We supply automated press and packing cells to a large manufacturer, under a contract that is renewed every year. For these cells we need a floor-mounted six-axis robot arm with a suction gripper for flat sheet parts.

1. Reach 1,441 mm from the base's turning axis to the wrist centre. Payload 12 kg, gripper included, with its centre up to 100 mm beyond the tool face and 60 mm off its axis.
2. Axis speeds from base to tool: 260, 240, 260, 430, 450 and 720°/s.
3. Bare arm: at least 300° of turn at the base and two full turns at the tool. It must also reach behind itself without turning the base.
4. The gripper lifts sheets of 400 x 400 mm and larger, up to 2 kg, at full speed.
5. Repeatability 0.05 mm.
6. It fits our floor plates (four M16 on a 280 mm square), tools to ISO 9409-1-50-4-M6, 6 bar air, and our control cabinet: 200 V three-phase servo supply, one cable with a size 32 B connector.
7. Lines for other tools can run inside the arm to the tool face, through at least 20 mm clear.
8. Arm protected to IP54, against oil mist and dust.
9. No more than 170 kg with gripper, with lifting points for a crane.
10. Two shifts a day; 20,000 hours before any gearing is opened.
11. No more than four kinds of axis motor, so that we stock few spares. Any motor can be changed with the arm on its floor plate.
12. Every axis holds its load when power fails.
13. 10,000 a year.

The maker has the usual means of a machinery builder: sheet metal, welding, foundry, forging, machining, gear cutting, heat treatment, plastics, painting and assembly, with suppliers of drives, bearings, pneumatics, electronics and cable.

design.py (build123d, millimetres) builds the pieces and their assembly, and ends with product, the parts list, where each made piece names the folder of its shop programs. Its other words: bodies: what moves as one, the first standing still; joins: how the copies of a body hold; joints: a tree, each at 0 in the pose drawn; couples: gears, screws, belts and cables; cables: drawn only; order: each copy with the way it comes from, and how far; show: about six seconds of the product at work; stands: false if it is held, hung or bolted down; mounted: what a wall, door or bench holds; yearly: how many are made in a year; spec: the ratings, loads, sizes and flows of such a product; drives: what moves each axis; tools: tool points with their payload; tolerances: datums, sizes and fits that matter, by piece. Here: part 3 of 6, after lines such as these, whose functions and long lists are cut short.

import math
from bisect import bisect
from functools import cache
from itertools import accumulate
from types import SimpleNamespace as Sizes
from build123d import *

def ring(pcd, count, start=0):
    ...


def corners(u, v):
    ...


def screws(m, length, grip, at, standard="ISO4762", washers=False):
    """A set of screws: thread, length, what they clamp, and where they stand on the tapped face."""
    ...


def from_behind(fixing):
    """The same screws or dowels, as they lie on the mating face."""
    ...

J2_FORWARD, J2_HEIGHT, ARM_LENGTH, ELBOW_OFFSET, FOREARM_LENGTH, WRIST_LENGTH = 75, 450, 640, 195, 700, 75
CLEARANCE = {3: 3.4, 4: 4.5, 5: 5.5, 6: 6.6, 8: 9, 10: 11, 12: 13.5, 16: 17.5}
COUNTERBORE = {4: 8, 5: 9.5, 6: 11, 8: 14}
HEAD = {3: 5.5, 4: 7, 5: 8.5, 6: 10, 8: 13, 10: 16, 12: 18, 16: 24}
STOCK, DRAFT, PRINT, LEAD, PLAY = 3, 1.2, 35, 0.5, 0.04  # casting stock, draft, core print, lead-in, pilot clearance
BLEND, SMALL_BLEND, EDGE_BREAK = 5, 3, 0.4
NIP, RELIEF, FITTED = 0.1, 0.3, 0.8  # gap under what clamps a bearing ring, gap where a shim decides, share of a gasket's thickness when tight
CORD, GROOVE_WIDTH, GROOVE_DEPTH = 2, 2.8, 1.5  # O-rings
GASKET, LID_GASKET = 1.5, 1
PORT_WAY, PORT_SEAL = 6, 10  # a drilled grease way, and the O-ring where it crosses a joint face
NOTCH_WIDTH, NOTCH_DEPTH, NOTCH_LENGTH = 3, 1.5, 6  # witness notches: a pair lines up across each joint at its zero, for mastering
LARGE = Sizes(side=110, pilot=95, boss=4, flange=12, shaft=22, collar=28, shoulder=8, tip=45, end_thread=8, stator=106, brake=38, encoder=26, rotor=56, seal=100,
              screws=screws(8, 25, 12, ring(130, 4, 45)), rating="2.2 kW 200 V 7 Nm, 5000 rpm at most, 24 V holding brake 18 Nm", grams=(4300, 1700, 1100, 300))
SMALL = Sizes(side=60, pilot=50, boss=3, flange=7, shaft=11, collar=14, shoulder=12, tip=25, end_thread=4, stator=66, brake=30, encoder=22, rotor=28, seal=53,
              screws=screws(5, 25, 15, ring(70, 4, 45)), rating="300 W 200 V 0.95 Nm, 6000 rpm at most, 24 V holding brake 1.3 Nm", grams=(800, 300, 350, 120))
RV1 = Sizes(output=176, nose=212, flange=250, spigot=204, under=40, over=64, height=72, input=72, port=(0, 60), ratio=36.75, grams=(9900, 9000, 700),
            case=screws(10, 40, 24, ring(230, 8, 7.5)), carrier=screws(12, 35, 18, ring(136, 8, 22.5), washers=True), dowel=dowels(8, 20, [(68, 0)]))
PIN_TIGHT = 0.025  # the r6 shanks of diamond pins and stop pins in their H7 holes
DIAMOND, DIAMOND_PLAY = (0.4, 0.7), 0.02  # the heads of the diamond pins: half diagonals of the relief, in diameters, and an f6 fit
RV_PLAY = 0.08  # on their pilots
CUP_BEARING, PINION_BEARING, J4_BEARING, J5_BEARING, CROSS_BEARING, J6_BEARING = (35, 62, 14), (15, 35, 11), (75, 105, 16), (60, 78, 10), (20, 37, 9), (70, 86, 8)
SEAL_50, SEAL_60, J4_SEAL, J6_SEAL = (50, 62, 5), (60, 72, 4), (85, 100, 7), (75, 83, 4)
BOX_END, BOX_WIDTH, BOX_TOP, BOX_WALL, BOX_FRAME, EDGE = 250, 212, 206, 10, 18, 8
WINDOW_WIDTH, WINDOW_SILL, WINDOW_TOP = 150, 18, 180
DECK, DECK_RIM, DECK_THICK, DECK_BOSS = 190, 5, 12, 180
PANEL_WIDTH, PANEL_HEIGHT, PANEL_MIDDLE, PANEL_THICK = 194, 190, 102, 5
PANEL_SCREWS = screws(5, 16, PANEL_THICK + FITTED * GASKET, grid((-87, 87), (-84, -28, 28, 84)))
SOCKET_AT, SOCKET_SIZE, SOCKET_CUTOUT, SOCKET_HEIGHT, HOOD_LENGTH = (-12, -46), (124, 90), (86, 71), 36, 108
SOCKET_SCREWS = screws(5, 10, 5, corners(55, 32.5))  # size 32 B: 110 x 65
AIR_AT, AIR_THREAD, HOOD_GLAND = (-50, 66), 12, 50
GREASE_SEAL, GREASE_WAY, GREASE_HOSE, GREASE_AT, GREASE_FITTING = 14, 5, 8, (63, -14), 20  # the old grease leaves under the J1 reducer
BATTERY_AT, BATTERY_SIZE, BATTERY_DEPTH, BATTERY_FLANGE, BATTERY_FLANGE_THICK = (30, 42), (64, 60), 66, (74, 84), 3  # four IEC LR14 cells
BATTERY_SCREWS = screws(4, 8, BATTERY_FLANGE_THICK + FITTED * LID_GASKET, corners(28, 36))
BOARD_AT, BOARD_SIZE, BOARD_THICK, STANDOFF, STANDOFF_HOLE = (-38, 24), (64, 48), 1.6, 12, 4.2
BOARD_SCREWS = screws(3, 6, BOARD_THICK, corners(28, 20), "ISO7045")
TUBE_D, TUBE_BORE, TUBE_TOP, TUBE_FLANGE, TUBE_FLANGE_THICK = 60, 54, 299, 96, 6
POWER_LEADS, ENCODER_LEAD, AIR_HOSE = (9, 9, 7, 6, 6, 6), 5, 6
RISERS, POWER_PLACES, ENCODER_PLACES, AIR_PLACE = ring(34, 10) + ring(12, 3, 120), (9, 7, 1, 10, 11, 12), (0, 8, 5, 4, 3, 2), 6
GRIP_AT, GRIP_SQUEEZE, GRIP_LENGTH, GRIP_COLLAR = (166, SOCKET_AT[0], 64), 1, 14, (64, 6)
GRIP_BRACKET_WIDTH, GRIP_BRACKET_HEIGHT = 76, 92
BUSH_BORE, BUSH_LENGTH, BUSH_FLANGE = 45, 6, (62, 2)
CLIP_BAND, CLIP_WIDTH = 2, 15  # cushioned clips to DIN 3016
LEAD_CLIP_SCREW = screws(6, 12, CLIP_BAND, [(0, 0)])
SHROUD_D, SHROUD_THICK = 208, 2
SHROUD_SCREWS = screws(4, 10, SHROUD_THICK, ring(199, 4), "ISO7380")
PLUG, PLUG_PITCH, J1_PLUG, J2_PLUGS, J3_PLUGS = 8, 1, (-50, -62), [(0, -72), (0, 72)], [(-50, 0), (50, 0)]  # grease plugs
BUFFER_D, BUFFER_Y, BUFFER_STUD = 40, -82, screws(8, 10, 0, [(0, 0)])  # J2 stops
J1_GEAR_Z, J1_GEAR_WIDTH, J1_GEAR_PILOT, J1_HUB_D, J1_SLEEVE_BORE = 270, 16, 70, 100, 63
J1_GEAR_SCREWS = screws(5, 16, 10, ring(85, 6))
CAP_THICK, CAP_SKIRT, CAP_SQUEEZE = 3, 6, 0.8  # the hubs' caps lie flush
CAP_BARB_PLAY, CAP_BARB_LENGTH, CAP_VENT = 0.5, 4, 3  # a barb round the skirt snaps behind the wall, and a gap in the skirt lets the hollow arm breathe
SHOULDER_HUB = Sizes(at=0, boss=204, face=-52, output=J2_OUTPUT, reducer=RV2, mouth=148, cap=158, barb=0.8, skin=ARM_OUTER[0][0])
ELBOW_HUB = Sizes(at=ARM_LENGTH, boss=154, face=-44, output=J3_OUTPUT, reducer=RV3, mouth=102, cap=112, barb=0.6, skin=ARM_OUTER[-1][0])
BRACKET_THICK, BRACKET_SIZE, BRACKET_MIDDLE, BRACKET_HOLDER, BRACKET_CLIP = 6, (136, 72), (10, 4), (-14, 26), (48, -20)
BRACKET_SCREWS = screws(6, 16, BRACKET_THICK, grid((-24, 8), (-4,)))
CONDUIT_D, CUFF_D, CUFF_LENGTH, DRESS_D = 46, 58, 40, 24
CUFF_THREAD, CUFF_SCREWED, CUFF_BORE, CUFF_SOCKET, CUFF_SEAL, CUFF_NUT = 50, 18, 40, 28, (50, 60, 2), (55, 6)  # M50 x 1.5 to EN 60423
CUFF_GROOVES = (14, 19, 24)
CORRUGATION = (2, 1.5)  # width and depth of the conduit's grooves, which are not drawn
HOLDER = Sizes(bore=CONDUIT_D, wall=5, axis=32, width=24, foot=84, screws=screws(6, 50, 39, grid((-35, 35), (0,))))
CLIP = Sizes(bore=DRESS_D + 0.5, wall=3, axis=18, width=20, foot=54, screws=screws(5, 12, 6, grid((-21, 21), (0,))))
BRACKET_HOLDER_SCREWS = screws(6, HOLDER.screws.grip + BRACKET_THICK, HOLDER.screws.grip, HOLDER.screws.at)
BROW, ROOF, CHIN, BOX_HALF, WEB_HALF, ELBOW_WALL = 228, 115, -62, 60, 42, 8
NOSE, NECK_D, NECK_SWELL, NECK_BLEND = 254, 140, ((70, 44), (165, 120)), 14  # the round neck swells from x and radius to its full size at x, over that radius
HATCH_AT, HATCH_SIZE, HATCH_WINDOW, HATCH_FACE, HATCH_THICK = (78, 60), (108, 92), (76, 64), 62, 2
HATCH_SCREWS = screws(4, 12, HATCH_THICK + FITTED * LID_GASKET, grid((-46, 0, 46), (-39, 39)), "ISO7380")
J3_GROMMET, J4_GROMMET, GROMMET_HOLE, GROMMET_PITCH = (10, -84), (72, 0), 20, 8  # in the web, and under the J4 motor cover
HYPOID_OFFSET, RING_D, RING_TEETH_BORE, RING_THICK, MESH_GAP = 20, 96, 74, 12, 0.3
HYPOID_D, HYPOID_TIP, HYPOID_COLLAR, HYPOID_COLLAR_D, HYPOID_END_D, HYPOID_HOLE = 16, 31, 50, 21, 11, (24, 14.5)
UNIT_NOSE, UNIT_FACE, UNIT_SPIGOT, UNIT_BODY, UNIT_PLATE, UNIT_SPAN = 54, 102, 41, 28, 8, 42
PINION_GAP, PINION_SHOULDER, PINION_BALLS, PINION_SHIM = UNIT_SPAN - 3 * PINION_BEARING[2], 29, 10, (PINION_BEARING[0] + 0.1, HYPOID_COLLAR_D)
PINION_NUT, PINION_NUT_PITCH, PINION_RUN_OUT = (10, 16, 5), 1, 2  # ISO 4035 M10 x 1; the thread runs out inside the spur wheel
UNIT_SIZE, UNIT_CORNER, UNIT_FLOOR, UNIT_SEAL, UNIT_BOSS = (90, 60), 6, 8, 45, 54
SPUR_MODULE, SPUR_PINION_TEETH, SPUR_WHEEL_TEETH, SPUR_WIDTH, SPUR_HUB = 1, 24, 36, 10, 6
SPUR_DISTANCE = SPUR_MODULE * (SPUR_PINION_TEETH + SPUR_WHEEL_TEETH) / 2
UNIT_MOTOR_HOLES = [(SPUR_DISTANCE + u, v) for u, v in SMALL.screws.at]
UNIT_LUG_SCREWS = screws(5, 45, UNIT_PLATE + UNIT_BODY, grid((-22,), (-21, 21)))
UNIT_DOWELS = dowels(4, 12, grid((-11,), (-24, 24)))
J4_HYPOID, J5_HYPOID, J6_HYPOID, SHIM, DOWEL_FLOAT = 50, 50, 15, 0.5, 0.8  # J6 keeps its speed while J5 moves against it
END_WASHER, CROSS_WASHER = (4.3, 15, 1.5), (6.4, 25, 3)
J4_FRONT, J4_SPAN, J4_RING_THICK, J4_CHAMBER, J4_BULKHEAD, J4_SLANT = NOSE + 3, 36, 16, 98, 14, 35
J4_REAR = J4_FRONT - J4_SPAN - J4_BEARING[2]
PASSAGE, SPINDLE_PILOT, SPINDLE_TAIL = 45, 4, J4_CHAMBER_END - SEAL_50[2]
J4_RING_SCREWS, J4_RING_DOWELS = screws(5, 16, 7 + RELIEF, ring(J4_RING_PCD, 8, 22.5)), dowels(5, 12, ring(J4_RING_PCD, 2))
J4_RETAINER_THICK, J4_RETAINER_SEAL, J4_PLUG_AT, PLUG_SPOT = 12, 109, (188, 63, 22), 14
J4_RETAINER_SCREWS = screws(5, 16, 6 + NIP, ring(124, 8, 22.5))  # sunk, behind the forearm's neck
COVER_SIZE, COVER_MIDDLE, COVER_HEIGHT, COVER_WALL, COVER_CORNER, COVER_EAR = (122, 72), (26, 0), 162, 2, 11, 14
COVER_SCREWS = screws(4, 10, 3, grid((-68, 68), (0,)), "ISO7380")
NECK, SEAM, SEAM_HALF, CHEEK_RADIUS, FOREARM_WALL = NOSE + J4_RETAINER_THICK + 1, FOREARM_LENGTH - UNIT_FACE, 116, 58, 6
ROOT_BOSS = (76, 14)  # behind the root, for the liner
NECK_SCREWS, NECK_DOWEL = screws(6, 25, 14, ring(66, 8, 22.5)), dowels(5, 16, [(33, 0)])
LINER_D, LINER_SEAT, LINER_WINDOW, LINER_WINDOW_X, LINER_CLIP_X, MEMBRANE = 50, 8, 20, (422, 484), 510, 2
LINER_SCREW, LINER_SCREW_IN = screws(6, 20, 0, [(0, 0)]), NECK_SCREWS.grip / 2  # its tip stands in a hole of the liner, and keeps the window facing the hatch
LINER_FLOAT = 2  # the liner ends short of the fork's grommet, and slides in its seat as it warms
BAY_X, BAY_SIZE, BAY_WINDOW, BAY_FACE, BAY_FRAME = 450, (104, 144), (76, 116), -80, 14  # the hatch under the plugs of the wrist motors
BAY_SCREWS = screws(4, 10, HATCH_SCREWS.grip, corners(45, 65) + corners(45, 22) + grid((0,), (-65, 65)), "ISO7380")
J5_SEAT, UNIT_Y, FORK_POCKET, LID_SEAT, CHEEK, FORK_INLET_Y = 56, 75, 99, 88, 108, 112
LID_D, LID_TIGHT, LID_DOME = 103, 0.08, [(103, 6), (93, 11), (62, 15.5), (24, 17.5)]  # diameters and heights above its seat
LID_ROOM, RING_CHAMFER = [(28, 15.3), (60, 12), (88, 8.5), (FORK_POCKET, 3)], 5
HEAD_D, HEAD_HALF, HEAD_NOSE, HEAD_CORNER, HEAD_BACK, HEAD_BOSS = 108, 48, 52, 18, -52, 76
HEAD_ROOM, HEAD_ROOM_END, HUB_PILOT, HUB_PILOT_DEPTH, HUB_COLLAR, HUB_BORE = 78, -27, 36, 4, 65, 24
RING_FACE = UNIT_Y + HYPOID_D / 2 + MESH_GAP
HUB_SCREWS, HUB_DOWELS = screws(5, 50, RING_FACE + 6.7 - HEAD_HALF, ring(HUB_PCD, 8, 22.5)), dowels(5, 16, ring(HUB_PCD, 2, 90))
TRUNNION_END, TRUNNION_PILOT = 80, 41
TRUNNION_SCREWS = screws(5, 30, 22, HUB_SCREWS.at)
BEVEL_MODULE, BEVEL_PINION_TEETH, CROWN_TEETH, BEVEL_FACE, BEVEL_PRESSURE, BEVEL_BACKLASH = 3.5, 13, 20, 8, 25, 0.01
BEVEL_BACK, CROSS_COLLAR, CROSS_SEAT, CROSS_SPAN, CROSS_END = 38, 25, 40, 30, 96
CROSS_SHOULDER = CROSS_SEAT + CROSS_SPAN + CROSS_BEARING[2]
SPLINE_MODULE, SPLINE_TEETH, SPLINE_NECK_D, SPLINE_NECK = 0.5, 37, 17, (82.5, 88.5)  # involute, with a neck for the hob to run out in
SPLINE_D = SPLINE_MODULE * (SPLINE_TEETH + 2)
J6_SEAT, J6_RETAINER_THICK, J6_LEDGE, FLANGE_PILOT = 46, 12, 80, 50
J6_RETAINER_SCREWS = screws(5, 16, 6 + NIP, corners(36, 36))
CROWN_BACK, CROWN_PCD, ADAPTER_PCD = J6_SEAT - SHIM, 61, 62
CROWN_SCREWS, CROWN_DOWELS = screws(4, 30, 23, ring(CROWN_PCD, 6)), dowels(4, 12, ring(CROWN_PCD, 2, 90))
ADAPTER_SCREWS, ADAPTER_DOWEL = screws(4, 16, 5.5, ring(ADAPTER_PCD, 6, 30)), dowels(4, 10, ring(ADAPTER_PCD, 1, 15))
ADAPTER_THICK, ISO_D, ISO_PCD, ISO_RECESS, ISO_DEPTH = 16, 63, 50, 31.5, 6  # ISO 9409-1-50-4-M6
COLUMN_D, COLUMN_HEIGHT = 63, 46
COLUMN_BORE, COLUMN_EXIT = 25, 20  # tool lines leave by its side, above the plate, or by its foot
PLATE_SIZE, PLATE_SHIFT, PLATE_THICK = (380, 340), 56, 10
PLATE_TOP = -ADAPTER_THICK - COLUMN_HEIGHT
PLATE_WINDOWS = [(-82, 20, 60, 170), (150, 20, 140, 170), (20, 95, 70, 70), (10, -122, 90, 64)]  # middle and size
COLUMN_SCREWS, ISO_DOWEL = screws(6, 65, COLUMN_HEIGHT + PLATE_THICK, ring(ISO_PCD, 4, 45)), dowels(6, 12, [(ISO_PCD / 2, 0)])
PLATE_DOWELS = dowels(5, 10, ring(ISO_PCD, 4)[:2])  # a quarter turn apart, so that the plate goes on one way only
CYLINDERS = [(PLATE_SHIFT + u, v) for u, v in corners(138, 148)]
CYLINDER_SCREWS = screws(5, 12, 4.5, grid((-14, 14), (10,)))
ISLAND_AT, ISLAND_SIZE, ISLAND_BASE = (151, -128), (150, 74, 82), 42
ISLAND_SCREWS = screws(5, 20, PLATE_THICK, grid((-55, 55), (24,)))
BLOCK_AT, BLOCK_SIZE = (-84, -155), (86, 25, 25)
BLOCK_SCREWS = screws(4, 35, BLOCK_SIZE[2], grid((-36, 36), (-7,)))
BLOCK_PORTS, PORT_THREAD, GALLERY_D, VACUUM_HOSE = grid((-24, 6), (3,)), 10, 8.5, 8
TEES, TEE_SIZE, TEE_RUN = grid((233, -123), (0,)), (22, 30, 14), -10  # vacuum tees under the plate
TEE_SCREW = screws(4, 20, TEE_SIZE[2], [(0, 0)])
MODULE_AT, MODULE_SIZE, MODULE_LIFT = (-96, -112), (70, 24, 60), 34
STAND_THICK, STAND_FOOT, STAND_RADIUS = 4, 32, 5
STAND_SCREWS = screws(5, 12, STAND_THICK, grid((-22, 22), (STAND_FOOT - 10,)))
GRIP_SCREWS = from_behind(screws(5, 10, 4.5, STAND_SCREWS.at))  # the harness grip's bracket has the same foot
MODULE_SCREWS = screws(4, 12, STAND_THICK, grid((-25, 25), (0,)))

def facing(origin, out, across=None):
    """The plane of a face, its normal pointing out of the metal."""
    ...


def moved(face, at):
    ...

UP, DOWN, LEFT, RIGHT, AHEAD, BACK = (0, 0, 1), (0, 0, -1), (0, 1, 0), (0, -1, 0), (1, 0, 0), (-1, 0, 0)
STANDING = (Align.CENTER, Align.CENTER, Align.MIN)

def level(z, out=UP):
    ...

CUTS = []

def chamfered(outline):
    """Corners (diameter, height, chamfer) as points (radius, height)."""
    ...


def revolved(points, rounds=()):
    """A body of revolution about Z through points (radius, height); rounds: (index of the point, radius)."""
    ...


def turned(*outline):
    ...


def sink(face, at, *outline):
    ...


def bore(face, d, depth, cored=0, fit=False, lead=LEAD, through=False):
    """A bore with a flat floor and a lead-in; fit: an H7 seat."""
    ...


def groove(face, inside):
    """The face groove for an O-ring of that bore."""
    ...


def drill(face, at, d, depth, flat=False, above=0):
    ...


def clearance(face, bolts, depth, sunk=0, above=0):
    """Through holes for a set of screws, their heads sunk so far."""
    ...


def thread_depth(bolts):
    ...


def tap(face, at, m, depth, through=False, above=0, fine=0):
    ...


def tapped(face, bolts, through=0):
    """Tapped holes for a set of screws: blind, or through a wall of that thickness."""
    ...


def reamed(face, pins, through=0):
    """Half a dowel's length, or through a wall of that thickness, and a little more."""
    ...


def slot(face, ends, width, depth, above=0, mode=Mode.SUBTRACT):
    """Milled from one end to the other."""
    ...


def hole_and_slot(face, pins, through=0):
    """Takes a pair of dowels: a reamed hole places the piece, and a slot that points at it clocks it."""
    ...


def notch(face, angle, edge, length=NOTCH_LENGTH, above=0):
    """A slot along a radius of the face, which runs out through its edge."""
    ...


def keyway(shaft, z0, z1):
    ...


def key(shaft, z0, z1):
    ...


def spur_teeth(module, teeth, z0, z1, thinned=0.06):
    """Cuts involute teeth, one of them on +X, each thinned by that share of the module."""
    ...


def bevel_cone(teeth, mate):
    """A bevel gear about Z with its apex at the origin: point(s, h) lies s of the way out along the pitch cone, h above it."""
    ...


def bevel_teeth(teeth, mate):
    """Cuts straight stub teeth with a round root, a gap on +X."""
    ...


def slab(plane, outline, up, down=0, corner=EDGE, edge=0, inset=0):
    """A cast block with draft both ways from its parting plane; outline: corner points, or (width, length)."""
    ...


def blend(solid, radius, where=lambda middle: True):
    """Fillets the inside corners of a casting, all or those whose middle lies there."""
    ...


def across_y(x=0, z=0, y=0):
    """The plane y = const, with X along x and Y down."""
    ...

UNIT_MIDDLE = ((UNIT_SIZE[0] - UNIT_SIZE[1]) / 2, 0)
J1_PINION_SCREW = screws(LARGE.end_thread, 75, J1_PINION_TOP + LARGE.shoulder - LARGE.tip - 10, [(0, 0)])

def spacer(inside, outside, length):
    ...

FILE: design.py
def make_pinion_spacer():
    """Between the outer rings of a hypoid pinion's two pairs of bearings; faced to suit, so that they have no end play."""
    return spacer(PINION_SHOULDER, PINION_BEARING[1] - 0.2, PINION_GAP)


def make_pinion_sleeve():
    """Between their inner rings; its length sets the preload."""
    return spacer(PINION_BEARING[0] + 0.2, PINION_BEARING[0] + 5, PINION_GAP)


def make_cross_sleeve():
    """Between the inner rings of the cross shaft's bearings; its length sets the preload."""
    return spacer(CROSS_BEARING[0] + 0.2, CROSS_COLLAR, CROSS_SPAN - CROSS_BEARING[2])


def make_j4_outer_spacer():
    """Faced to suit, so that the retainer clamps the outer rings."""
    return spacer(J4_BEARING[1] - 9, J4_BEARING[1] - 0.2, J4_SPAN - J4_BEARING[2])


def make_j4_inner_spacer():
    """Sets the preload of the J4 bearings."""
    return spacer(J4_BEARING[0] + 0.2, J4_BEARING[0] + 9, J4_SPAN - J4_BEARING[2])


J4_RING_SEAT = J4_REAR - SHIM - 3 + RELIEF


def make_j4_spindle():
    """Heights as along the forearm."""
    tail, tube, seat, nose, end = SPINDLE_TAIL, SEAL_50[0] - PLAY, J4_BEARING[0], J4_SEAL[0] - PLAY, NECK + SPINDLE_PILOT
    with BuildPart() as part:
        turned((PASSAGE, tail, LEAD), (tube, tail, 1), (tube, J4_RING_SEAT), (seat, J4_RING_SEAT, LEAD), (seat, J4_FRONT), (nose, J4_FRONT, LEAD), (nose, end, 1), (PASSAGE, end, LEAD))
        tapped(level(J4_RING_SEAT, DOWN), J4_RING_SCREWS)
        reamed(level(J4_RING_SEAT, DOWN), J4_RING_DOWELS)
        tapped(level(end), NECK_SCREWS)
        reamed(level(end), NECK_DOWEL)
    return part.part


HUB_SHOULDER = J5_SEAT + J5_BEARING[2] - HEAD_HALF


def journal(face, end):
    """The seal track, bearing seat and collar of either J5 journal."""
    seat, past = J5_BEARING[0], J5_BEARING[0] + 2
    return [(seat, face, 1), (seat, HUB_SHOULDER), (HUB_COLLAR, HUB_SHOULDER), (HUB_COLLAR, HUB_SHOULDER + 2), (past, HUB_SHOULDER + 2), (past, end, LEAD)]


def make_j5_hub():
    """Joins the J5 ring gear to the wrist head."""
    end, pilot = RING_FACE - SHIM - HEAD_HALF, HUB_PILOT - PLAY
    with BuildPart() as part:
        turned((HUB_BORE, -HUB_PILOT_DEPTH, LEAD), (pilot, -HUB_PILOT_DEPTH, LEAD), (pilot, 0), *journal(0, end),
               (pilot, end), (pilot, end + HUB_PILOT_DEPTH, LEAD), (HUB_BORE, end + HUB_PILOT_DEPTH, LEAD))
        clearance(level(end), HUB_SCREWS, end)
        for face in (level(0, DOWN), level(end)):
            reamed(face, HUB_DOWELS)
    return part.part


def make_trunnion():
    """The wrist head's other journal. The cross shaft's bearings stand back to back on its own shoulder, so only its shim bears on the head."""
    start, face, end, pilot, (_, seat, width) = CROSS_SEAT - HEAD_HALF, TRUNNION_SCREWS.grip, TRUNNION_END - HEAD_HALF, TRUNNION_PILOT - PLAY, CROSS_BEARING
    with BuildPart() as part:
        turned((seat, start, LEAD), (pilot, start, LEAD), (pilot, SHIM), *journal(SHIM, face), (pilot, face), (pilot, end, LEAD),
               (seat, end, LEAD), (seat, start + CROSS_SPAN), (seat - 5, start + CROSS_SPAN), (seat - 5, start + width), (seat, start + width))
        clearance(level(face), TRUNNION_SCREWS, face)
    return part.part


def bevel_blank(teeth, mate):
    """Diameter and height of the tips at toe and heel."""
    cone = bevel_cone(teeth, mate)
    return [(2 * r, z) for r, z in (cone.point(cone.toe, cone.tip), cone.point(1, cone.tip))]


CROSS_SCREW = screws(6, 16, CROSS_WASHER[2] + 0.5, [(0, 0)], "ISO7380")


def make_cross_shaft():
    """One piece with the J6 bevel pinion; heights from the wrist centre."""
    (toe, heel), d = bevel_blank(BEVEL_PINION_TEETH, CROWN_TEETH), CROSS_BEARING[0] - 0.01
    with BuildPart() as part:
        turned((0, toe[1]), toe, heel, (heel[0], BEVEL_BACK), (CROSS_COLLAR, BEVEL_BACK), (CROSS_COLLAR, CROSS_SEAT - SHIM), (d, CROSS_SEAT - SHIM),
               (d, SPLINE_NECK[0]), *((SPLINE_NECK_D, z) for z in SPLINE_NECK), (SPLINE_D, SPLINE_NECK[1]), (SPLINE_D, CROSS_END, LEAD), (0, CROSS_END))
        tapped(level(CROSS_END), CROSS_SCREW)
        spur_teeth(SPLINE_MODULE, SPLINE_TEETH, SPLINE_NECK[1], CROSS_END, thinned=0)
        bevel_teeth(BEVEL_PINION_TEETH, CROWN_TEETH)
    return part.part


def make_crown_gear():
    """Heights from the wrist centre."""
    # It is lapped with its pinion after hardening, and the two are kept as a pair
    (toe, heel), hub = bevel_blank(CROWN_TEETH, BEVEL_PINION_TEETH), J6_SEAL[0]
    with BuildPart() as part:
        turned((SEAL_50[0], toe[1]), toe, heel, (heel[0], J6_SEAT - 12), (hub, J6_SEAT - 11), (hub, CROWN_BACK, LEAD), (SEAL_50[0], CROWN_BACK, LEAD))
        tapped(level(CROWN_BACK), CROWN_SCREWS)
        hole_and_slot(level(CROWN_BACK), CROWN_DOWELS)
        bevel_teeth(CROWN_TEETH, BEVEL_PINION_TEETH)
    return part.part


def make_tool_flange():
    """Hollow right through the wrist head; heights from its face. Its seat is shorter than the narrowest bearing, so the crown gear clamps the inner ring."""
    seat, tube, top, d = WRIST_LENGTH - J6_SEAT, SEAL_50[0] - PLAY, WRIST_LENGTH - HEAD_BACK + 1, J6_SEAL[0] - PLAY
    shoulder = seat - J6_BEARING[2]
    with BuildPart() as part:
        turned((FLANGE_PILOT, 0, LEAD), (d, 0, 1), (d, shoulder, LEAD), (J6_BEARING[0], shoulder), (J6_BEARING[0], seat - RELIEF, LEAD), (tube, seat - RELIEF),
               (tube, top, 1), (PASSAGE, top, LEAD), (PASSAGE, 4), (FLANGE_PILOT, 4))
        clearance(level(0, DOWN), CROWN_SCREWS, seat, sunk=seat + SHIM - CROWN_SCREWS.grip)
        tapped(level(0, DOWN), ADAPTER_SCREWS)
        reamed(level(0, DOWN), ADAPTER_DOWEL)
        reamed(level(seat - RELIEF), CROWN_DOWELS)
        notch(level(0, DOWN), -90, J6_SEAL[0] / 2, NOTCH_LENGTH / 2)
    return part.part


def make_tool_adapter():
    """Gives the hollow flange the face of ISO 9409-1-50-4-M6."""
    pilot, d, step, under = FLANGE_PILOT - PLAY, J6_SEAL[0], ISO_DEPTH - ADAPTER_THICK, level(-ADAPTER_THICK, DOWN)
    with BuildPart() as part:
        turned((ISO_RECESS, -ADAPTER_THICK, LEAD), (ISO_D - 0.02, -ADAPTER_THICK, LEAD), (ISO_D - 0.02, step), (d, step, 1), (d, 0, LEAD), (pilot, 0), (pilot, 3, LEAD),
               (COLUMN_BORE, 3, LEAD), (COLUMN_BORE, step), (ISO_RECESS, step))
        clearance(under, ADAPTER_SCREWS, ADAPTER_THICK, sunk=ADAPTER_THICK - ADAPTER_SCREWS.grip)
        tapped(under, COLUMN_SCREWS)
        reamed(under, ISO_DOWEL)
        reamed(level(0), from_behind(ADAPTER_DOWEL))
    return part.part


def make_gripper_column():
    pilot = ISO_RECESS - PLAY
    with BuildPart() as part:
        turned((COLUMN_BORE, -4, LEAD), (pilot, -4, LEAD), (pilot, 0), (COLUMN_D, 0, LEAD), (COLUMN_D, COLUMN_HEIGHT, LEAD), (pilot, COLUMN_HEIGHT),
               (pilot, COLUMN_HEIGHT + ISO_DEPTH - 1, LEAD), (COLUMN_BORE, COLUMN_HEIGHT + ISO_DEPTH - 1, LEAD))
        clearance(level(COLUMN_HEIGHT), COLUMN_SCREWS, COLUMN_HEIGHT)
        reamed(level(COLUMN_HEIGHT), ISO_DOWEL)
        hole_and_slot(level(0, DOWN), from_behind(PLATE_DOWELS))
        drill(facing((0, COLUMN_D / 2, COLUMN_HEIGHT / 2), LEFT), [(0, 0)], COLUMN_EXIT, COLUMN_D / 2)
    return part.part


def make_fork_lid():
    """Pressed into the cheek with sealant, which it rounds off; it is driven out by grease pressure."""
    rim = LID_D + LID_TIGHT
    with BuildPart() as part:
        turned((0, LID_ROOM[0][1]), *LID_ROOM, (FORK_POCKET, 0), (rim, 0, LEAD), (rim, LID_DOME[0][1]), *LID_DOME[1:], (0, LID_DOME[-1][1]))
    return part.part


# ---------------------------------------------------------------- Pieces from sheet, plate and bar
def blank(outline, thickness, holes=(), windows=(), middle=(0, 0), corner=6):
    """A flat piece: outline is a diameter or (width, length); holes (points, diameter); windows (middle, size, radius)."""
    with BuildSketch() as flat:
        with Locations(middle):
            RectangleRounded(*outline, corner) if isinstance(outline, tuple) else Circle(outline / 2)
        for at, d in holes:
            with Locations(*at):
                Circle(d / 2, mode=Mode.SUBTRACT)
        for at, size, radius in windows:
            with Locations(at):
                RectangleRounded(*size, radius, mode=Mode.SUBTRACT)
    CUTS.append(Sizes(kind="blank", face=flat.sketch.face(), thickness=thickness))
    extrude(flat.sketch, thickness, dir=UP)


def break_edges(part):
    """Chamfers both faces of the blank all round."""
    for face in (part.faces().sort_by(Axis.Z)[k] for k in (0, -1)):
        CUTS.append(Sizes(kind="edges", face=Plane(face), outline=face, size=EDGE_BREAK))
        chamfer(face.edges(), EDGE_BREAK)


def holes_for(bolts):
    return bolts.at, CLEARANCE[bolts.m]


def shifted(points, by):
    return [(u + by[0], v + by[1]) for u, v in points]


def make_connector_plate():
    with BuildPart() as part:
        blank((PANEL_WIDTH, PANEL_HEIGHT), PANEL_THICK, [holes_for(PANEL_SCREWS), ([AIR_AT, GREASE_AT], AIR_THREAD + 0.5)], [(SOCKET_AT, SOCKET_CUTOUT, 2), (BATTERY_AT, BATTERY_SIZE, 2)])
        top = level(PANEL_THICK)
        for bolts, at in ((SOCKET_SCREWS, SOCKET_AT), (BATTERY_SCREWS, BATTERY_AT)):
            tap(top, shifted(bolts.at, at), bolts.m, PANEL_THICK, through=True)
        drill(top, shifted(BOARD_SCREWS.at, BOARD_AT), STANDOFF_HOLE, PANEL_THICK + 0.5)
    return part.part


def make_plate_gasket():
    with BuildPart() as part:
        blank((PANEL_WIDTH + 2, PANEL_HEIGHT + 2), GASKET, [holes_for(PANEL_SCREWS)], [((0, 0), (WINDOW_WIDTH + 4, WINDOW_TOP - WINDOW_SILL + 4), 6)])
    return part.part


def make_battery_gasket():
    with BuildPart() as part:
        blank(BATTERY_FLANGE, LID_GASKET, [(BATTERY_SCREWS.at, BATTERY_SCREWS.m + 0.2)], [((0, 0), BATTERY_SIZE, 2)], corner=4)
    return part.part


def make_battery_board():
    """Shares the backup battery among the six encoders."""
    with BuildPart() as part:
        blank(BOARD_SIZE, BOARD_THICK, [(BOARD_SCREWS.at, 3.2)], corner=2)
    return part.part


def make_motor_shroud():
    """Closes the shoulder barrel round the J2 motor."""
    side = LARGE.side + 2
    with BuildPart() as part:
        blank(SHROUD_D, SHROUD_THICK, [holes_for(SHROUD_SCREWS)], [((0, 0), (side, side), 4), ((-side / 2, 0), (2 * PLUG_REACH * side + 4, 0.8 * side), 4)])
    return part.part


def hub_cap(hub):
    """Moulded in a firm elastomer and pushed in flush, so that its skirt seals; it is prised out to reach the reducer's screws and grease outlet."""
    rim, skirt, inside = hub.cap - 0.4, hub.mouth + CAP_SQUEEZE, hub.mouth - 4
    barb, catch = hub.mouth + 2 * hub.barb, -CAP_SKIRT - CAP_BARB_PLAY
    tip = catch - CAP_BARB_LENGTH
    with BuildPart() as part:
        solid_of((0, 0), (inside, 0, 1), (inside + 0.5, tip), (hub.mouth - 1, tip), (barb, catch - 0.5), (barb, catch), (skirt - 0.2, catch), (skirt, 0), (rim, 0), (rim, CAP_THICK, 0.3), (0, CAP_THICK))
        add(slab(facing((-hub.mouth / 2, 0, tip), UP), (12, CAP_VENT), -tip, corner=1), mode=Mode.SUBTRACT)
    return part.part


def make_shoulder_cap():
    return hub_cap(SHOULDER_HUB)


def make_elbow_cap():
    return hub_cap(ELBOW_HUB)


def make_elbow_hatch():
    with BuildPart() as part:
        blank(HATCH_SIZE, HATCH_THICK, [holes_for(HATCH_SCREWS)], corner=7)
    return part.part


def cover_body(wall=0):
    return slab(Plane.XY, COVER_SIZE, COVER_HEIGHT - wall, corner=COVER_CORNER - wall, edge=7 - wall, inset=wall)


def make_j4_motor_cover():
    """Goes over the J4 gear unit, its motor and their leads."""
    with BuildPart() as part:
        add(cover_body())
        add(slab(Plane.XY, (2 * COVER_SCREWS.at[1][0] + COVER_EAR, 2 * COVER_EAR), COVER_SCREWS.grip, corner=10))
        blend(part.part, 1)
        add(cover_body(COVER_WALL), mode=Mode.SUBTRACT)
        plain_holes(level(COVER_SCREWS.grip), *holes_for(COVER_SCREWS), COVER_SCREWS.grip)
    return part.part


def make_forearm_hatch():
    """The wrist motors are plugged in through it, once the fork is on."""
    with BuildPart() as part:
        blank(BAY_SIZE, HATCH_THICK, [holes_for(BAY_SCREWS)], corner=7)
    return part.part


def hatch_gasket(size, window, bolts):
    with BuildPart() as part:
        blank(size, LID_GASKET, [(bolts.at, bolts.m + 0.2)], [((0, 0), window, EDGE)], corner=7)
    return part.part


def make_elbow_gasket():
    return hatch_gasket(HATCH_SIZE, HATCH_WINDOW, HATCH_SCREWS)


def make_forearm_gasket():
    return hatch_gasket(BAY_SIZE, BAY_WINDOW, BAY_SCREWS)


def make_conduit_bracket():
    with BuildPart() as part:
        blank(BRACKET_SIZE, BRACKET_THICK, [holes_for(BRACKET_SCREWS)], middle=BRACKET_MIDDLE)
        for bolts, at in ((BRACKET_HOLDER_SCREWS, BRACKET_HOLDER), (CLIP.screws, BRACKET_CLIP)):
            tap(level(BRACKET_THICK), shifted(bolts.at, at), bolts.m, BRACKET_THICK, through=True)
    return part.part


def make_j5_shim():
    """Chosen from a set of thicknesses: one sets the J5 mesh, one under the trunnion the preload of the J5 bearings."""
    with BuildPart() as part:
        blank(J5_BEARING[0] - 1, SHIM, [([(0, 0)], TRUNNION_PILOT + 0.3), holes_for(HUB_SCREWS), (HUB_DOWELS.at, HUB_DOWELS.d + 0.3)])
    return part.part


def make_crown_shim():
    """Chosen from a set of thicknesses: with the shim behind the bevel pinion it sets the J6 mesh to two minutes of play."""
    with BuildPart() as part:
        blank(J6_SEAL[0] - 0.5, SHIM, [([(0, 0)], SEAL_50[0] + 0.3), holes_for(CROWN_SCREWS), (CROWN_DOWELS.at, CROWN_DOWELS.d + 0.3)])
    return part.part


def make_j6_bearing_shim():
    """Chosen from a set of thicknesses, so that the retainer clamps the outer ring and just clears the head."""
    with BuildPart() as part:
        blank(J6_BEARING[1] - 0.3, SHIM, [([(0, 0)], J6_LEDGE)])
    return part.part


def make_motor_plate():
    """Closes a gear housing and centres its motor; two dowels fix the centre distance of the spur pair."""
    with BuildPart() as part:
        blank(UNIT_SIZE, UNIT_PLATE, middle=UNIT_MIDDLE, corner=UNIT_CORNER)
        bore(moved(level(UNIT_PLATE), (SPUR_DISTANCE, 0)), SMALL.pilot, UNIT_PLATE, fit=True, through=True)
        drill(level(UNIT_PLATE), UNIT_MOTOR_HOLES + UNIT_LUG_SCREWS.at, CLEARANCE[5], UNIT_PLATE + 0.5)
        hole_and_slot(level(UNIT_PLATE), UNIT_DOWELS, through=UNIT_PLATE)
    return part.part


def retainer(outline, corner, thickness, bearing, proud, seal):
    """Centred on the bearing's outer ring, which it clamps; carries the lip seal."""
    blank(outline, thickness, [([(0, 0)], seal[0] + 3)], corner=corner)
    bore(level(0, DOWN), bearing[1], proud, cored=seal[0] + 3, fit=True)


def make_j4_retainer():
    proud = J4_FRONT - NOSE - NIP
    with BuildPart() as part:
        retainer(NECK_D, 0, J4_RETAINER_THICK, J4_BEARING, proud, J4_SEAL)
        bore(level(proud, DOWN), J4_SEAL[1], J4_SEAL[2] + LEAD, cored=J4_SEAL[0] + 3, fit=True)
        clearance(level(J4_RETAINER_THICK), J4_RETAINER_SCREWS, J4_RETAINER_THICK, sunk=J4_RETAINER_THICK + NIP - J4_RETAINER_SCREWS.grip)
        notch(level(J4_RETAINER_THICK), 90, NECK_D / 2)
    return part.part


def make_j6_retainer():
    """Its seal goes in from the front, which leaves a ledge over the whole face of the outer ring."""
    proud = J6_SEAT + J6_BEARING[2] + SHIM - HEAD_NOSE - NIP
    with BuildPart() as part:
        retainer((2 * HEAD_HALF, 2 * HEAD_HALF), HEAD_CORNER, J6_RETAINER_THICK, J6_BEARING, proud, J6_SEAL)
        bore(level(proud, DOWN), J6_LEDGE, J6_RETAINER_THICK - proud, cored=J6_SEAL[0] + 3, lead=0, through=True)
        bore(level(J6_RETAINER_THICK), J6_SEAL[1], J6_SEAL[2] + LEAD, cored=J6_LEDGE, fit=True)
        clearance(level(J6_RETAINER_THICK), J6_RETAINER_SCREWS, J6_RETAINER_THICK, sunk=J6_RETAINER_THICK + NIP - J6_RETAINER_SCREWS.grip)
        notch(level(J6_RETAINER_THICK), 0, HEAD_HALF, HEAD_HALF - J6_BEARING[1] / 2)
    return part.part


LINER_END = SEAM - ROOT_BOSS[1] + LINER_SEAT
LINER_LENGTH = LINER_END - MEMBRANE - LINER_FLOAT - NECK - SPINDLE_PILOT
LINER_BELLY, WINDOW_ENDS = facing((0, -LINER_D / 2, 0), RIGHT), [(0, x - NECK - SPINDLE_PILOT) for x in LINER_WINDOW_X]


def make_cable_liner():
    """Keeps tool lines off the wrist motors, whose leads leave by the window in its belly."""
    with BuildPart() as part:
        with BuildSketch():
            Circle(LINER_D / 2)
            Circle(PASSAGE / 2, mode=Mode.SUBTRACT)
        extrude(amount=LINER_LENGTH)
        slot(LINER_BELLY, WINDOW_ENDS, LINER_WINDOW, LINER_D - PASSAGE + 1)
        clearance(moved(LINER_BELLY, (0, LINER_SCREW_IN)), LINER_SCREW, (LINER_D - PASSAGE) / 2)
    return part.part


CYLINDER_PLACES = [Pos(u, v, PLATE_TOP - PLATE_THICK) * Rot(0, 0, 180 * (v > 0)) for u, v in CYLINDERS]
CYLINDER_HOLES = screws(CYLINDER_SCREWS.m, CYLINDER_SCREWS.length, CYLINDER_SCREWS.grip, [tuple((place * Pos(*p)).position)[:2] for place in CYLINDER_PLACES for p in CYLINDER_SCREWS.at])


def make_gripper_plate():
    with BuildPart() as part:
        windows = [((u, v), (width, length), 12) for u, v, width, length in PLATE_WINDOWS]
        blank(PLATE_SIZE, PLATE_THICK, [([(0, 0)], ISO_RECESS + 0.3)], windows, middle=(PLATE_SHIFT, 0))
        break_edges(part)
        top = level(PLATE_THICK)
        clearance(top, COLUMN_SCREWS, PLATE_THICK)
        reamed(top, PLATE_DOWELS)
        clearance(top, CYLINDER_HOLES, PLATE_THICK, sunk=PLATE_THICK - CYLINDER_SCREWS.grip)
        drill(top, shifted(ISLAND_SCREWS.at, ISLAND_AT), CLEARANCE[ISLAND_SCREWS.m], PLATE_THICK + 0.5)
        for bolts, at in ((BLOCK_SCREWS, BLOCK_AT), (STAND_SCREWS, MODULE_AT), *((TEE_SCREW, at) for at in TEES)):
            tap(top, shifted(bolts.at, at), bolts.m, PLATE_THICK, through=True)
    return part.part


def make_vacuum_block():
    """Shares one vacuum line between two branches."""
    length, width, height = BLOCK_SIZE
    with BuildPart() as part:
        Box(*BLOCK_SIZE, align=STANDING)
        inlet = facing((length / 2, BLOCK_PORTS[0][1], height / 2 - 3), AHEAD)
        drill(inlet, [(0, 0)], GALLERY_D, length / 2 - BLOCK_PORTS[0][0] + 5)
        tap(inlet, [(0, 0)], PORT_THREAD, 11, through=True)
        tap(level(height), BLOCK_PORTS, PORT_THREAD, height / 2 + 1, through=True)
        clearance(level(height), BLOCK_SCREWS, height)
    return part.part


STAND_HEIGHT, STAND_HOLE_Z = MODULE_LIFT + MODULE_SIZE[2], MODULE_LIFT + MODULE_SIZE[2] / 2


def bent_angle(width, height):
    """Sheet bent once: its foot runs along +Y from the back of its wall."""
    with BuildSketch(Plane.YZ) as angle:
        Polygon((0, 0), (STAND_FOOT, 0), (STAND_FOOT, STAND_THICK), (STAND_THICK, STAND_THICK), (STAND_THICK, height), (0, height), align=None)
        fillet(angle.vertices().sort_by_distance((0, 0, 0))[0], STAND_RADIUS + STAND_THICK)
        fillet(angle.vertices().sort_by_distance((STAND_THICK, STAND_THICK, 0))[0], STAND_RADIUS)
    extrude(angle.sketch, width / 2, both=True)


def make_module_stand():
    with BuildPart() as part:
        bent_angle(MODULE_SIZE[0], STAND_HEIGHT)
        clearance(level(STAND_THICK), STAND_SCREWS, STAND_THICK)
        clearance(facing((0, STAND_THICK, STAND_HOLE_Z), LEFT), MODULE_SCREWS, STAND_THICK)
    return part.part


def make_grip_bracket():
    """Carries the harness grip behind the socket."""
    with BuildPart() as part:
        bent_angle(GRIP_BRACKET_WIDTH, GRIP_BRACKET_HEIGHT)
        tapped(level(0, DOWN), GRIP_SCREWS, through=STAND_THICK)
        drill(facing((0, STAND_THICK, GRIP_AT[2] - BOX_WALL), LEFT), [(0, 0)], TUBE_BORE, STAND_THICK, flat=True)
    return part.part


# ---------------------------------------------------------------- Bought units
def plain_holes(face, at, d, depth):
    sink(face, at, (d / 2, 0), (d / 2, -depth), (0, -depth))


def threaded_holes(face, bolts):
    plain_holes(face, bolts.at, bolts.m, thread_depth(bolts))


def solid_of(*outline):
    add(revolved(chamfered(outline)))


def make_ring(inside, outside, width):
    with BuildPart() as part:
        solid_of((inside, 0), (outside, 0), (outside, width), (inside, width))
    return part.part

def make_screw(bolts):
    m, tip = bolts.m, min(0.12 * bolts.m, 0.6)
    d, height = {"ISO4762": (HEAD[m], m), "ISO7380": (1.9 * m if m < 6 else 10.5, 0.55 * m), "ISO7045": (5.6, 2.4)}[bolts.standard]
    top = [(d, height, 0.1 * m)] if bolts.standard == "ISO4762" else [(d, 0.15 * height), (0.9 * d, 0.4 * height), (0.7 * d, 0.78 * height), (0.45 * d, height)]
    with BuildPart() as part:
        solid_of((0, -bolts.length), (m, -bolts.length, tip), (m, 0), (d, 0), *top, (0, height))
        with BuildSketch(Plane.XY.offset(height)):
            RegularPolygon((0.4 if bolts.standard == "ISO4762" else 0.3) * m, 6, major_radius=False)
        extrude(amount=-0.55 * height, mode=Mode.SUBTRACT)
    return part.part


def make_plug():
    with BuildPart() as part:
        solid_of((0, -PLUG), (PLUG, -PLUG, 0.6), (PLUG, 0), (0, 0))
        with BuildSketch():
            RegularPolygon(PLUG / 4, 6, major_radius=False)
        extrude(amount=-3, mode=Mode.SUBTRACT)
    return part.part


def make_dowel(pins, over=0):
    with BuildPart() as part:
        solid_of((0, 0), (pins.d + over, 0, 0.1 * pins.d), (pins.d + over, pins.length, 0.1 * pins.d), (0, pins.length))
    return part.part


def make_diamond_pin(pins):
    """A dowel whose free half bears on two lands only: it clocks a flange, and leaves the centring to the pilot."""
    across, along = (share * pins.d for share in DIAMOND)
    with BuildPart() as part:
        add(make_dowel(pins, PIN_TIGHT))
        with Locations((0, 0, pins.length / 2)):
            add(make_ring(pins.d - DIAMOND_PLAY, 2 * pins.d, pins.length), mode=Mode.SUBTRACT)
        with BuildSketch(Plane.XY.offset(pins.length / 2)):
            Circle(pins.d)
            Polygon((across, 0), (0, along), (-across, 0), (0, -along), align=None, mode=Mode.SUBTRACT)
        extrude(amount=pins.length, mode=Mode.SUBTRACT)
    return part.part


def make_o_ring(inside):
    with BuildPart() as part:
        Torus((inside + CORD) / 2, CORD / 2)
    return part.part


def make_lip_seal(inside, outside, width):
    with BuildPart() as part:
        solid_of((inside - 0.6, 0.7 * width), (inside + 2, 0), (outside + 0.25, 0), (outside + 0.25, width), (outside - 2.5, width), (outside - 2.5, 1.2), (inside + 3.5, 1.2), (inside + 2, width), (inside + 0.6, width))
    return part.part


def make_bearing(size, outer, gaps=0):
    """One ring; the outer one includes the rolling row and its shields, or, if it is open to grease, so many gaps between its balls."""
    d, big, width = size
    land, row = d + 0.32 * (big - d), d + 0.2 * (big - d)
    race = lambda gap: [(land + gap, 0.3 * width + gap / 2), (row + gap, 0.3 * width + gap / 2), (row + gap, 0.7 * width - gap / 2), (land + gap, 0.7 * width - gap / 2)]
    shield = big - 0.32 * (big - d)
    with BuildPart() as part:
        if outer:
            solid_of((shield, 0), (big, 0, 0.3), (big, width, 0.3), (shield, width), (shield, width - 0.3), (land + 0.06, width - 0.3), *race(0.06)[::-1], (land + 0.06, 0.3), (shield, 0.3))
            if gaps:
                plain_holes(level(width), ring((land + shield) / 2, gaps), 0.4 * (shield - land), width)
        else:
            solid_of((d, 0, 0.3), (land, 0), *race(0), (land, width), (d, width, 0.3))
    return part.part


PLUG_REACH, PLUG_WIDTH, SHIELD = 0.22, 0.26, 13  # motor plugs as shares of the flange; end shields


def motor_section(motor, z0, z1):
    """The motor's body, with its corners relieved for the screws."""
    relief = motor.side / 2 - abs(motor.screws.at[0][0]) + HEAD[motor.screws.m] / 2 + 1
    with BuildSketch(Plane.XY.offset(z0)) as section:
        Rectangle(motor.side, motor.side)
        with Locations(*corners(motor.side / 2, motor.side / 2)):
            RectangleRounded(2 * relief, 2 * relief, 4, mode=Mode.SUBTRACT)
    extrude(section.sketch, z1 - z0, dir=UP)


def motor_plug(motor, encoder):
    """Where a lead leaves its plug, toward the motor's rear."""
    end = -motor.stator - motor.brake - encoder * motor.encoder
    return -motor.side * (1 + PLUG_REACH) / 2, (-1 if encoder else 1) * 0.2 * motor.side, end + 2


def add_plug(motor, encoder):
    x, y, z = motor_plug(motor, encoder)
    reach, length = PLUG_REACH * motor.side, (motor.encoder if encoder else motor.brake) - 4
    with BuildSketch(Plane.XY.offset(z)) as plug:
        with Locations((x + reach / 2, y)):
            RectangleRounded(2 * reach, PLUG_WIDTH * motor.side, 3)
    extrude(plug.sketch, length, dir=UP)


def make_stator(motor):
    with BuildPart() as part:
        with BuildSketch():
            RectangleRounded(motor.side, motor.side, 5)
        extrude(amount=-motor.flange)
        motor_section(motor, -motor.stator, -motor.flange)
        solid_of((0, 0), (motor.pilot - PLAY, 0), (motor.pilot - PLAY, motor.boss, LEAD), (0, motor.boss))
        plain_holes(level(motor.boss), [(0, 0)], motor.collar + 0.06, motor.stator + motor.boss)
        plain_holes(level(-SHIELD), [(0, 0)], motor.rotor + 1, motor.stator - 2 * SHIELD)
        plain_holes(level(0), *holes_for(motor.screws), motor.flange)
        groove(level(0), motor.seal)
    return part.part


def end_screw(motor):
    """Clamps a pinion against the shoulder of its motor shaft; fitted with thread locker."""
    return J1_PINION_SCREW if motor is LARGE else screws(motor.end_thread, 10, END_WASHER[2] + 0.5, [(0, 0)], "ISO7380")


def make_rotor(motor):
    tail, shaft = -motor.stator - motor.brake - motor.encoder / 2, motor.shaft - 0.01
    front, rear = -SHIELD - 0.05, SHIELD - motor.stator + 0.05
    with BuildPart() as part:
        solid_of((0, tail), (motor.collar, tail), (motor.collar, rear), (motor.rotor, rear), (motor.rotor, front), (motor.collar, front), (motor.collar, motor.shoulder),
                 (shaft, motor.shoulder), (shaft, motor.tip, LEAD), (0, motor.tip))
        key(motor.shaft, motor.shoulder + 1, motor.tip - 2)
        threaded_holes(level(motor.tip), end_screw(motor))
    return part.part


def make_brake(motor):
    with BuildPart() as part:
        motor_section(motor, -motor.stator - motor.brake, -motor.stator)
        add_plug(motor, False)
        plain_holes(level(-motor.stator), [(0, 0)], motor.collar + 0.06, motor.brake)
    return part.part


def make_encoder(motor):
    front = -motor.stator - motor.brake
    with BuildPart() as part:
        solid_of((0, front - motor.encoder), (0.92 * motor.side, front - motor.encoder, 3), (0.92 * motor.side, front), (0, front))
        add_plug(motor, True)
        plain_holes(level(front), [(0, 0)], motor.collar + 0.06, motor.encoder / 2 + 1)
    return part.part


RV_LID, RV_PROUD, RV_RIB = 12, 8, 8  # the reducer's end plate, how far its carrier stands out, and its bearing row


def make_reducer_case(rv):
    room, lid, row, seal = rv.output + 0.02, rv.height - RV_LID, (rv.under, rv.under + 12), rv.over + 4
    spigot_d, floor = rv.spigot - RV_PLAY, rv.spigot - 2 * GROOVE_DEPTH
    with BuildPart() as part:
        solid_of((room, RV_PROUD), (rv.nose, RV_PROUD, 1), (rv.nose, rv.under), (rv.flange, rv.under, 1), (rv.flange, rv.over, 1), (spigot_d, rv.over), (spigot_d, seal - GROOVE_WIDTH / 2),
                 (floor, seal - GROOVE_WIDTH / 2), (floor, seal + GROOVE_WIDTH / 2), (spigot_d, seal + GROOVE_WIDTH / 2), (spigot_d, rv.height, 1), (rv.input + 0.06, rv.height), (rv.input + 0.06, lid),
                 (room, lid), (room, row[1] + 0.03), (room + RV_RIB, row[1] + 0.03), (room + RV_RIB, row[0] - 0.03), (room, row[0] - 0.03))
        plain_holes(level(rv.under, DOWN), *holes_for(rv.case), rv.over - rv.under)
        plain_holes(level(rv.height), ring(2 * math.hypot(*rv.port), 4, 45), PORT_SEAL, RV_LID)
    return part.part


def make_reducer_carrier(rv):
    top, d, inside = rv.height - RV_LID - 0.05, rv.output - RV_PLAY, J1_SLEEVE_BORE if rv is RV1 else 0
    channel = 2 * math.hypot(*rv.port)
    with BuildPart() as part:
        solid_of((inside, 0), (d, 0, LEAD), (d, rv.under), (rv.output + RV_RIB, rv.under), (rv.output + RV_RIB, rv.under + 12), (d, rv.under + 12), (d, top),
                 (rv.input + 9, top), (rv.input + 9, top - 8), (rv.input + 1, top - 8), (rv.input + 1, 15), (inside, 15))
        threaded_holes(level(0, DOWN), rv.carrier)
        plain_holes(level(0, DOWN), rv.dowel.at, rv.dowel.d, rv.dowel.length / 2)
        plain_holes(level(top), [rv.port], PLUG, top)
        with Locations((0, 0, top - PORT_WAY)):
            add(make_ring(channel - PORT_SEAL, channel + PORT_SEAL, PORT_WAY), mode=Mode.SUBTRACT)
    return part.part


def input_shank(rv):
    collar = rv.height - RV_LID - 0.05
    return [(rv.input, 16), (rv.input, collar - 7.95), (rv.input + 8, collar - 7.95), (rv.input + 8, collar), (rv.input, collar)]


def make_reducer_input(rv, motor, face):
    """The input gear, keyed to the shaft of the motor whose face lies at that height."""
    top, floor = face - motor.shoulder, face - motor.tip - 1
    with BuildPart() as part:
        solid_of((0, 16), *input_shank(rv), (rv.input, top, LEAD), (motor.shaft, top, LEAD), (motor.shaft, floor), (0, floor))
        keyway(motor.shaft, floor, top)
    return part.part


def make_reducer_sleeve():
    """The hollow input of the J1 reducer."""
    seat, pilot = J1_GEAR_Z - DECK, J1_GEAR_PILOT - PLAY
    with BuildPart() as part:
        solid_of((J1_SLEEVE_BORE, 16), *input_shank(RV1), (RV1.input, RV1.height + 0.3), (J1_HUB_D, RV1.height + 0.3), (J1_HUB_D, seat), (pilot, seat), (pilot, seat + 5, LEAD), (J1_SLEEVE_BORE, seat + 5))
        threaded_holes(level(seat), J1_GEAR_SCREWS)
    return part.part


WHEEL_SEAT = UNIT_NOSE + UNIT_SPAN + PINION_BEARING[2]
WHEEL_TOP = WHEEL_SEAT + SPUR_HUB + SPUR_WIDTH
PINION_THREAD = (WHEEL_TOP - PINION_RUN_OUT, WHEEL_TOP + PINION_NUT[2] + PINION_NUT_PITCH)


def make_hypoid_pinion():
    """Heights from the ring gear's axis; its teeth are not drawn."""
    seat, end, collar, m, (thread, top) = PINION_BEARING[0] - 0.01, HYPOID_END_D - 0.01, UNIT_NOSE - SHIM, PINION_NUT[0], PINION_THREAD
    with BuildPart() as part:
        solid_of((0, HYPOID_TIP), (HYPOID_D, HYPOID_TIP, 1), (HYPOID_D, HYPOID_COLLAR), (HYPOID_COLLAR_D, HYPOID_COLLAR), (HYPOID_COLLAR_D, collar), (seat, collar),
                 (seat, WHEEL_SEAT - 1), (end, WHEEL_SEAT - 1), (end, thread - LEAD), (m, thread), (m, top, LEAD), (0, top))
        key(HYPOID_END_D, WHEEL_SEAT + 1, thread - 1)
    return part.part


def ring_gear(teeth, thickness, chamfer, *middle):
    # A hypoid ring gear, the tips of its teeth on z = 0. The grooves only mark its spiral teeth
    solid_of(*middle, (RING_TEETH_BORE, 0), (RING_D, 0), (RING_D, thickness, chamfer))
    with PolarLocations((RING_D + RING_TEETH_BORE) / 4, teeth):
        Box(20, 100 / teeth, 4, rotation=(0, 0, 35), mode=Mode.SUBTRACT)


def dowel_slots(pins, thickness):
    """The pilot centres a ring gear; its dowels only drive it, and are free along the radius."""
    with BuildSketch() as slots:
        for at in pins.at:
            SlotCenterPoint(at, Vector(at) + Vector(at).normalized() * DOWEL_FLOAT, pins.d)
    extrude(slots.sketch, thickness, dir=UP, mode=Mode.SUBTRACT)


def make_j4_ring():
    floor = J4_RING_THICK - 3
    with BuildPart() as part:
        ring_gear(J4_HYPOID, J4_RING_THICK, LEAD, (J4_BEARING[0] + 0.02, J4_RING_THICK), (J4_BEARING[0] + 0.02, floor), (SEAL_50[0] + 1, floor), (SEAL_50[0] + 1, 0))
        plain_holes(level(0, DOWN), J4_RING_SCREWS.at, COUNTERBORE[5], floor + RELIEF - J4_RING_SCREWS.grip)
        plain_holes(level(0, DOWN), *holes_for(J4_RING_SCREWS), J4_RING_THICK)
        dowel_slots(J4_RING_DOWELS, J4_RING_THICK)
    return part.part


def make_j5_ring():
    with BuildPart() as part:
        ring_gear(J5_HYPOID, RING_THICK, RING_CHAMFER, (HUB_PILOT, RING_THICK), (HUB_PILOT, 0))
        plain_holes(level(RING_THICK), HUB_SCREWS.at, COUNTERBORE[5], RING_FACE + RING_THICK - HEAD_HALF - HUB_SCREWS.grip)
        plain_holes(level(RING_THICK), *holes_for(HUB_SCREWS), RING_THICK)
        dowel_slots(HUB_DOWELS, RING_THICK)
    return part.part


def make_j6_ring():
    """Its hub is centred on the cross shaft's journal and fits its spline without play."""
    hub, top, spline, d = CROSS_SHOULDER + SHIM - RING_FACE, CROSS_END + 0.5 - RING_FACE, SPLINE_NECK[1] - RING_FACE, CROSS_BEARING[0]
    tips = SPLINE_MODULE * (SPLINE_TEETH - 1)
    with BuildPart() as gaps:
        solid_of((0, spline), (SPLINE_D + 0.06, spline), (SPLINE_D + 0.06, top), (0, top))
        spur_teeth(SPLINE_MODULE, SPLINE_TEETH, spline, top, thinned=0)
    with BuildPart() as part:
        ring_gear(3 * J6_HYPOID, RING_THICK, RING_CHAMFER, (d + 6, RING_THICK), (d + 6, top), (tips, top), (tips, spline), (d, spline), (d, hub, LEAD), (d + 6, hub), (d + 6, 0))
        add(gaps.part, mode=Mode.SUBTRACT)
    return part.part


def make_holder(holder):
    """A hose clip; the hose runs along Y."""
    with BuildPart() as part:
        with BuildSketch(Plane.XZ):
            with Locations((0, holder.axis)):
                Circle(holder.bore / 2 + holder.wall)
            Rectangle(holder.bore + 2 * holder.wall - 2, holder.axis, align=(Align.CENTER, Align.MIN))
            Rectangle(holder.foot, holder.screws.grip, align=(Align.CENTER, Align.MIN))
            with Locations((0, holder.axis)):
                Circle(holder.bore / 2, mode=Mode.SUBTRACT)
        extrude(amount=holder.width / 2, both=True)
        plain_holes(level(holder.screws.grip), *holes_for(holder.screws), holder.screws.grip)
    return part.part


def make_conduit_clamp(half):
    """Its foot or its cap; the screws close both round the conduit, with a rib in one of its grooves."""
    width, depth = CORRUGATION
    with BuildPart() as part:
        add(make_holder(HOLDER))
        with Locations(across_y(0, HOLDER.axis, -width / 2)):
            add(make_ring(HOLDER.bore - 2 * depth, HOLDER.bore + HOLDER.wall, width))
        split(bisect_by=level(HOLDER.axis), keep=half)
    return part.part


def clip_middle(clip):
    """Where the leads lie in a cushioned clip, from its screw; they run along Y."""
    radius = clip.bore / 2 + CLIP_BAND
    return radius + CLIP_WIDTH / 2, 0, radius


def make_lead_clip(clip):
    reach, _, radius = clip_middle(clip)
    with BuildPart() as part:
        with BuildSketch(Plane.XZ):
            with Locations((reach, 0)):
                Rectangle(reach + CLIP_WIDTH / 2, CLIP_BAND, align=(Align.MAX, Align.MIN))
            with Locations((reach, radius)):
                Circle(radius)
                Circle(clip.bore / 2, mode=Mode.SUBTRACT)
        extrude(amount=CLIP_WIDTH / 2, both=True)
        plain_holes(level(CLIP_BAND), *holes_for(LEAD_CLIP_SCREW), CLIP_BAND)
    return part.part


def make_cable_bush():
    """Keeps the leads off the metal where they enter the centre tube and the J4 spindle."""
    (d, thick), outside = BUSH_FLANGE, (TUBE_BORE + 0.1) / 2
    with BuildPart() as part:
        add(revolved([(BUSH_BORE / 2, -thick), (d / 2, -thick), (d / 2, 0), (outside, 0), (outside, BUSH_LENGTH), (BUSH_BORE / 2, BUSH_LENGTH)], [(0, 3), (4, LEAD), (5, 2.5)]))
    return part.part


def make_conduit_fitting():
    width, depth = CORRUGATION
    with BuildPart() as part:
        add(make_fitting(CUFF_THREAD, CUFF_SCREWED, CUFF_D, CUFF_LENGTH, CUFF_BORE))
        plain_holes(level(CUFF_LENGTH), [(0, 0)], CONDUIT_D, CUFF_SOCKET)
        with Locations(*((0, 0, z) for z in CUFF_GROOVES)):
            add(make_ring(CUFF_D - 2 * depth, CUFF_D + 2, width), mode=Mode.SUBTRACT)
        with Locations((0, 0, CUFF_LENGTH - CUFF_SOCKET / 3)):
            add(make_ring(CONDUIT_D - 2 * depth, CUFF_D + 2, width))  # the clip that locks the conduit in
    return part.part


def make_passage_grommet():
    """Shuts the passage at the elbow's rear and in the fork; its membrane is pierced for tool lines."""
    d, length = PASSAGE + 0.6, 6
    with BuildPart() as part:
        solid_of((0, -MEMBRANE), (LINER_D, -MEMBRANE), (LINER_D, 0), (d, 0), (d, length, 1), (PASSAGE - 5, length), (PASSAGE - 5, 0), (0, 0))
    return part.part


def make_buffer(buffer):
    with BuildPart() as part:
        solid_of((0, -BUFFER_STUD.length), (BUFFER_STUD.m, -BUFFER_STUD.length, 0.6), (BUFFER_STUD.m, 0), (BUFFER_D, 0), (BUFFER_D, buffer.length, 2), (0, buffer.length))
    return part.part


def make_grommet():
    with BuildPart() as part:
        solid_of((0, -ELBOW_WALL), (GROMMET_HOLE + GRIP_SQUEEZE, -ELBOW_WALL, 1), (GROMMET_HOLE + GRIP_SQUEEZE, 0), (GROMMET_HOLE + 3, 0), (GROMMET_HOLE + 3, 2, 1), (0, 2))
        for side, lead in ((1, POWER_LEADS[2]), (-1, ENCODER_LEAD)):
            plain_holes(level(2), [(side * GROMMET_PITCH / 2, 0)], lead, ELBOW_WALL + 2)
    return part.part


def riser_holes(face, depth):
    for k, lead in (*zip(POWER_PLACES, POWER_LEADS), *((k, ENCODER_LEAD) for k in ENCODER_PLACES), (AIR_PLACE, AIR_HOSE)):
        plain_holes(face, [RISERS[k]], lead, depth)


def make_harness_grip():
    """Holds the harness at the start of its twist."""
    (d, thick), neck = GRIP_COLLAR, TUBE_BORE + GRIP_SQUEEZE
    back = -STAND_THICK - thick
    with BuildPart() as part:
        solid_of((0, back), (d, back, 1), (d, -STAND_THICK), (neck, -STAND_THICK), (neck, 0), (neck + 3, 0), (neck - 3, GRIP_LENGTH), (0, GRIP_LENGTH))
        riser_holes(level(GRIP_LENGTH), GRIP_LENGTH - back)
    return part.part
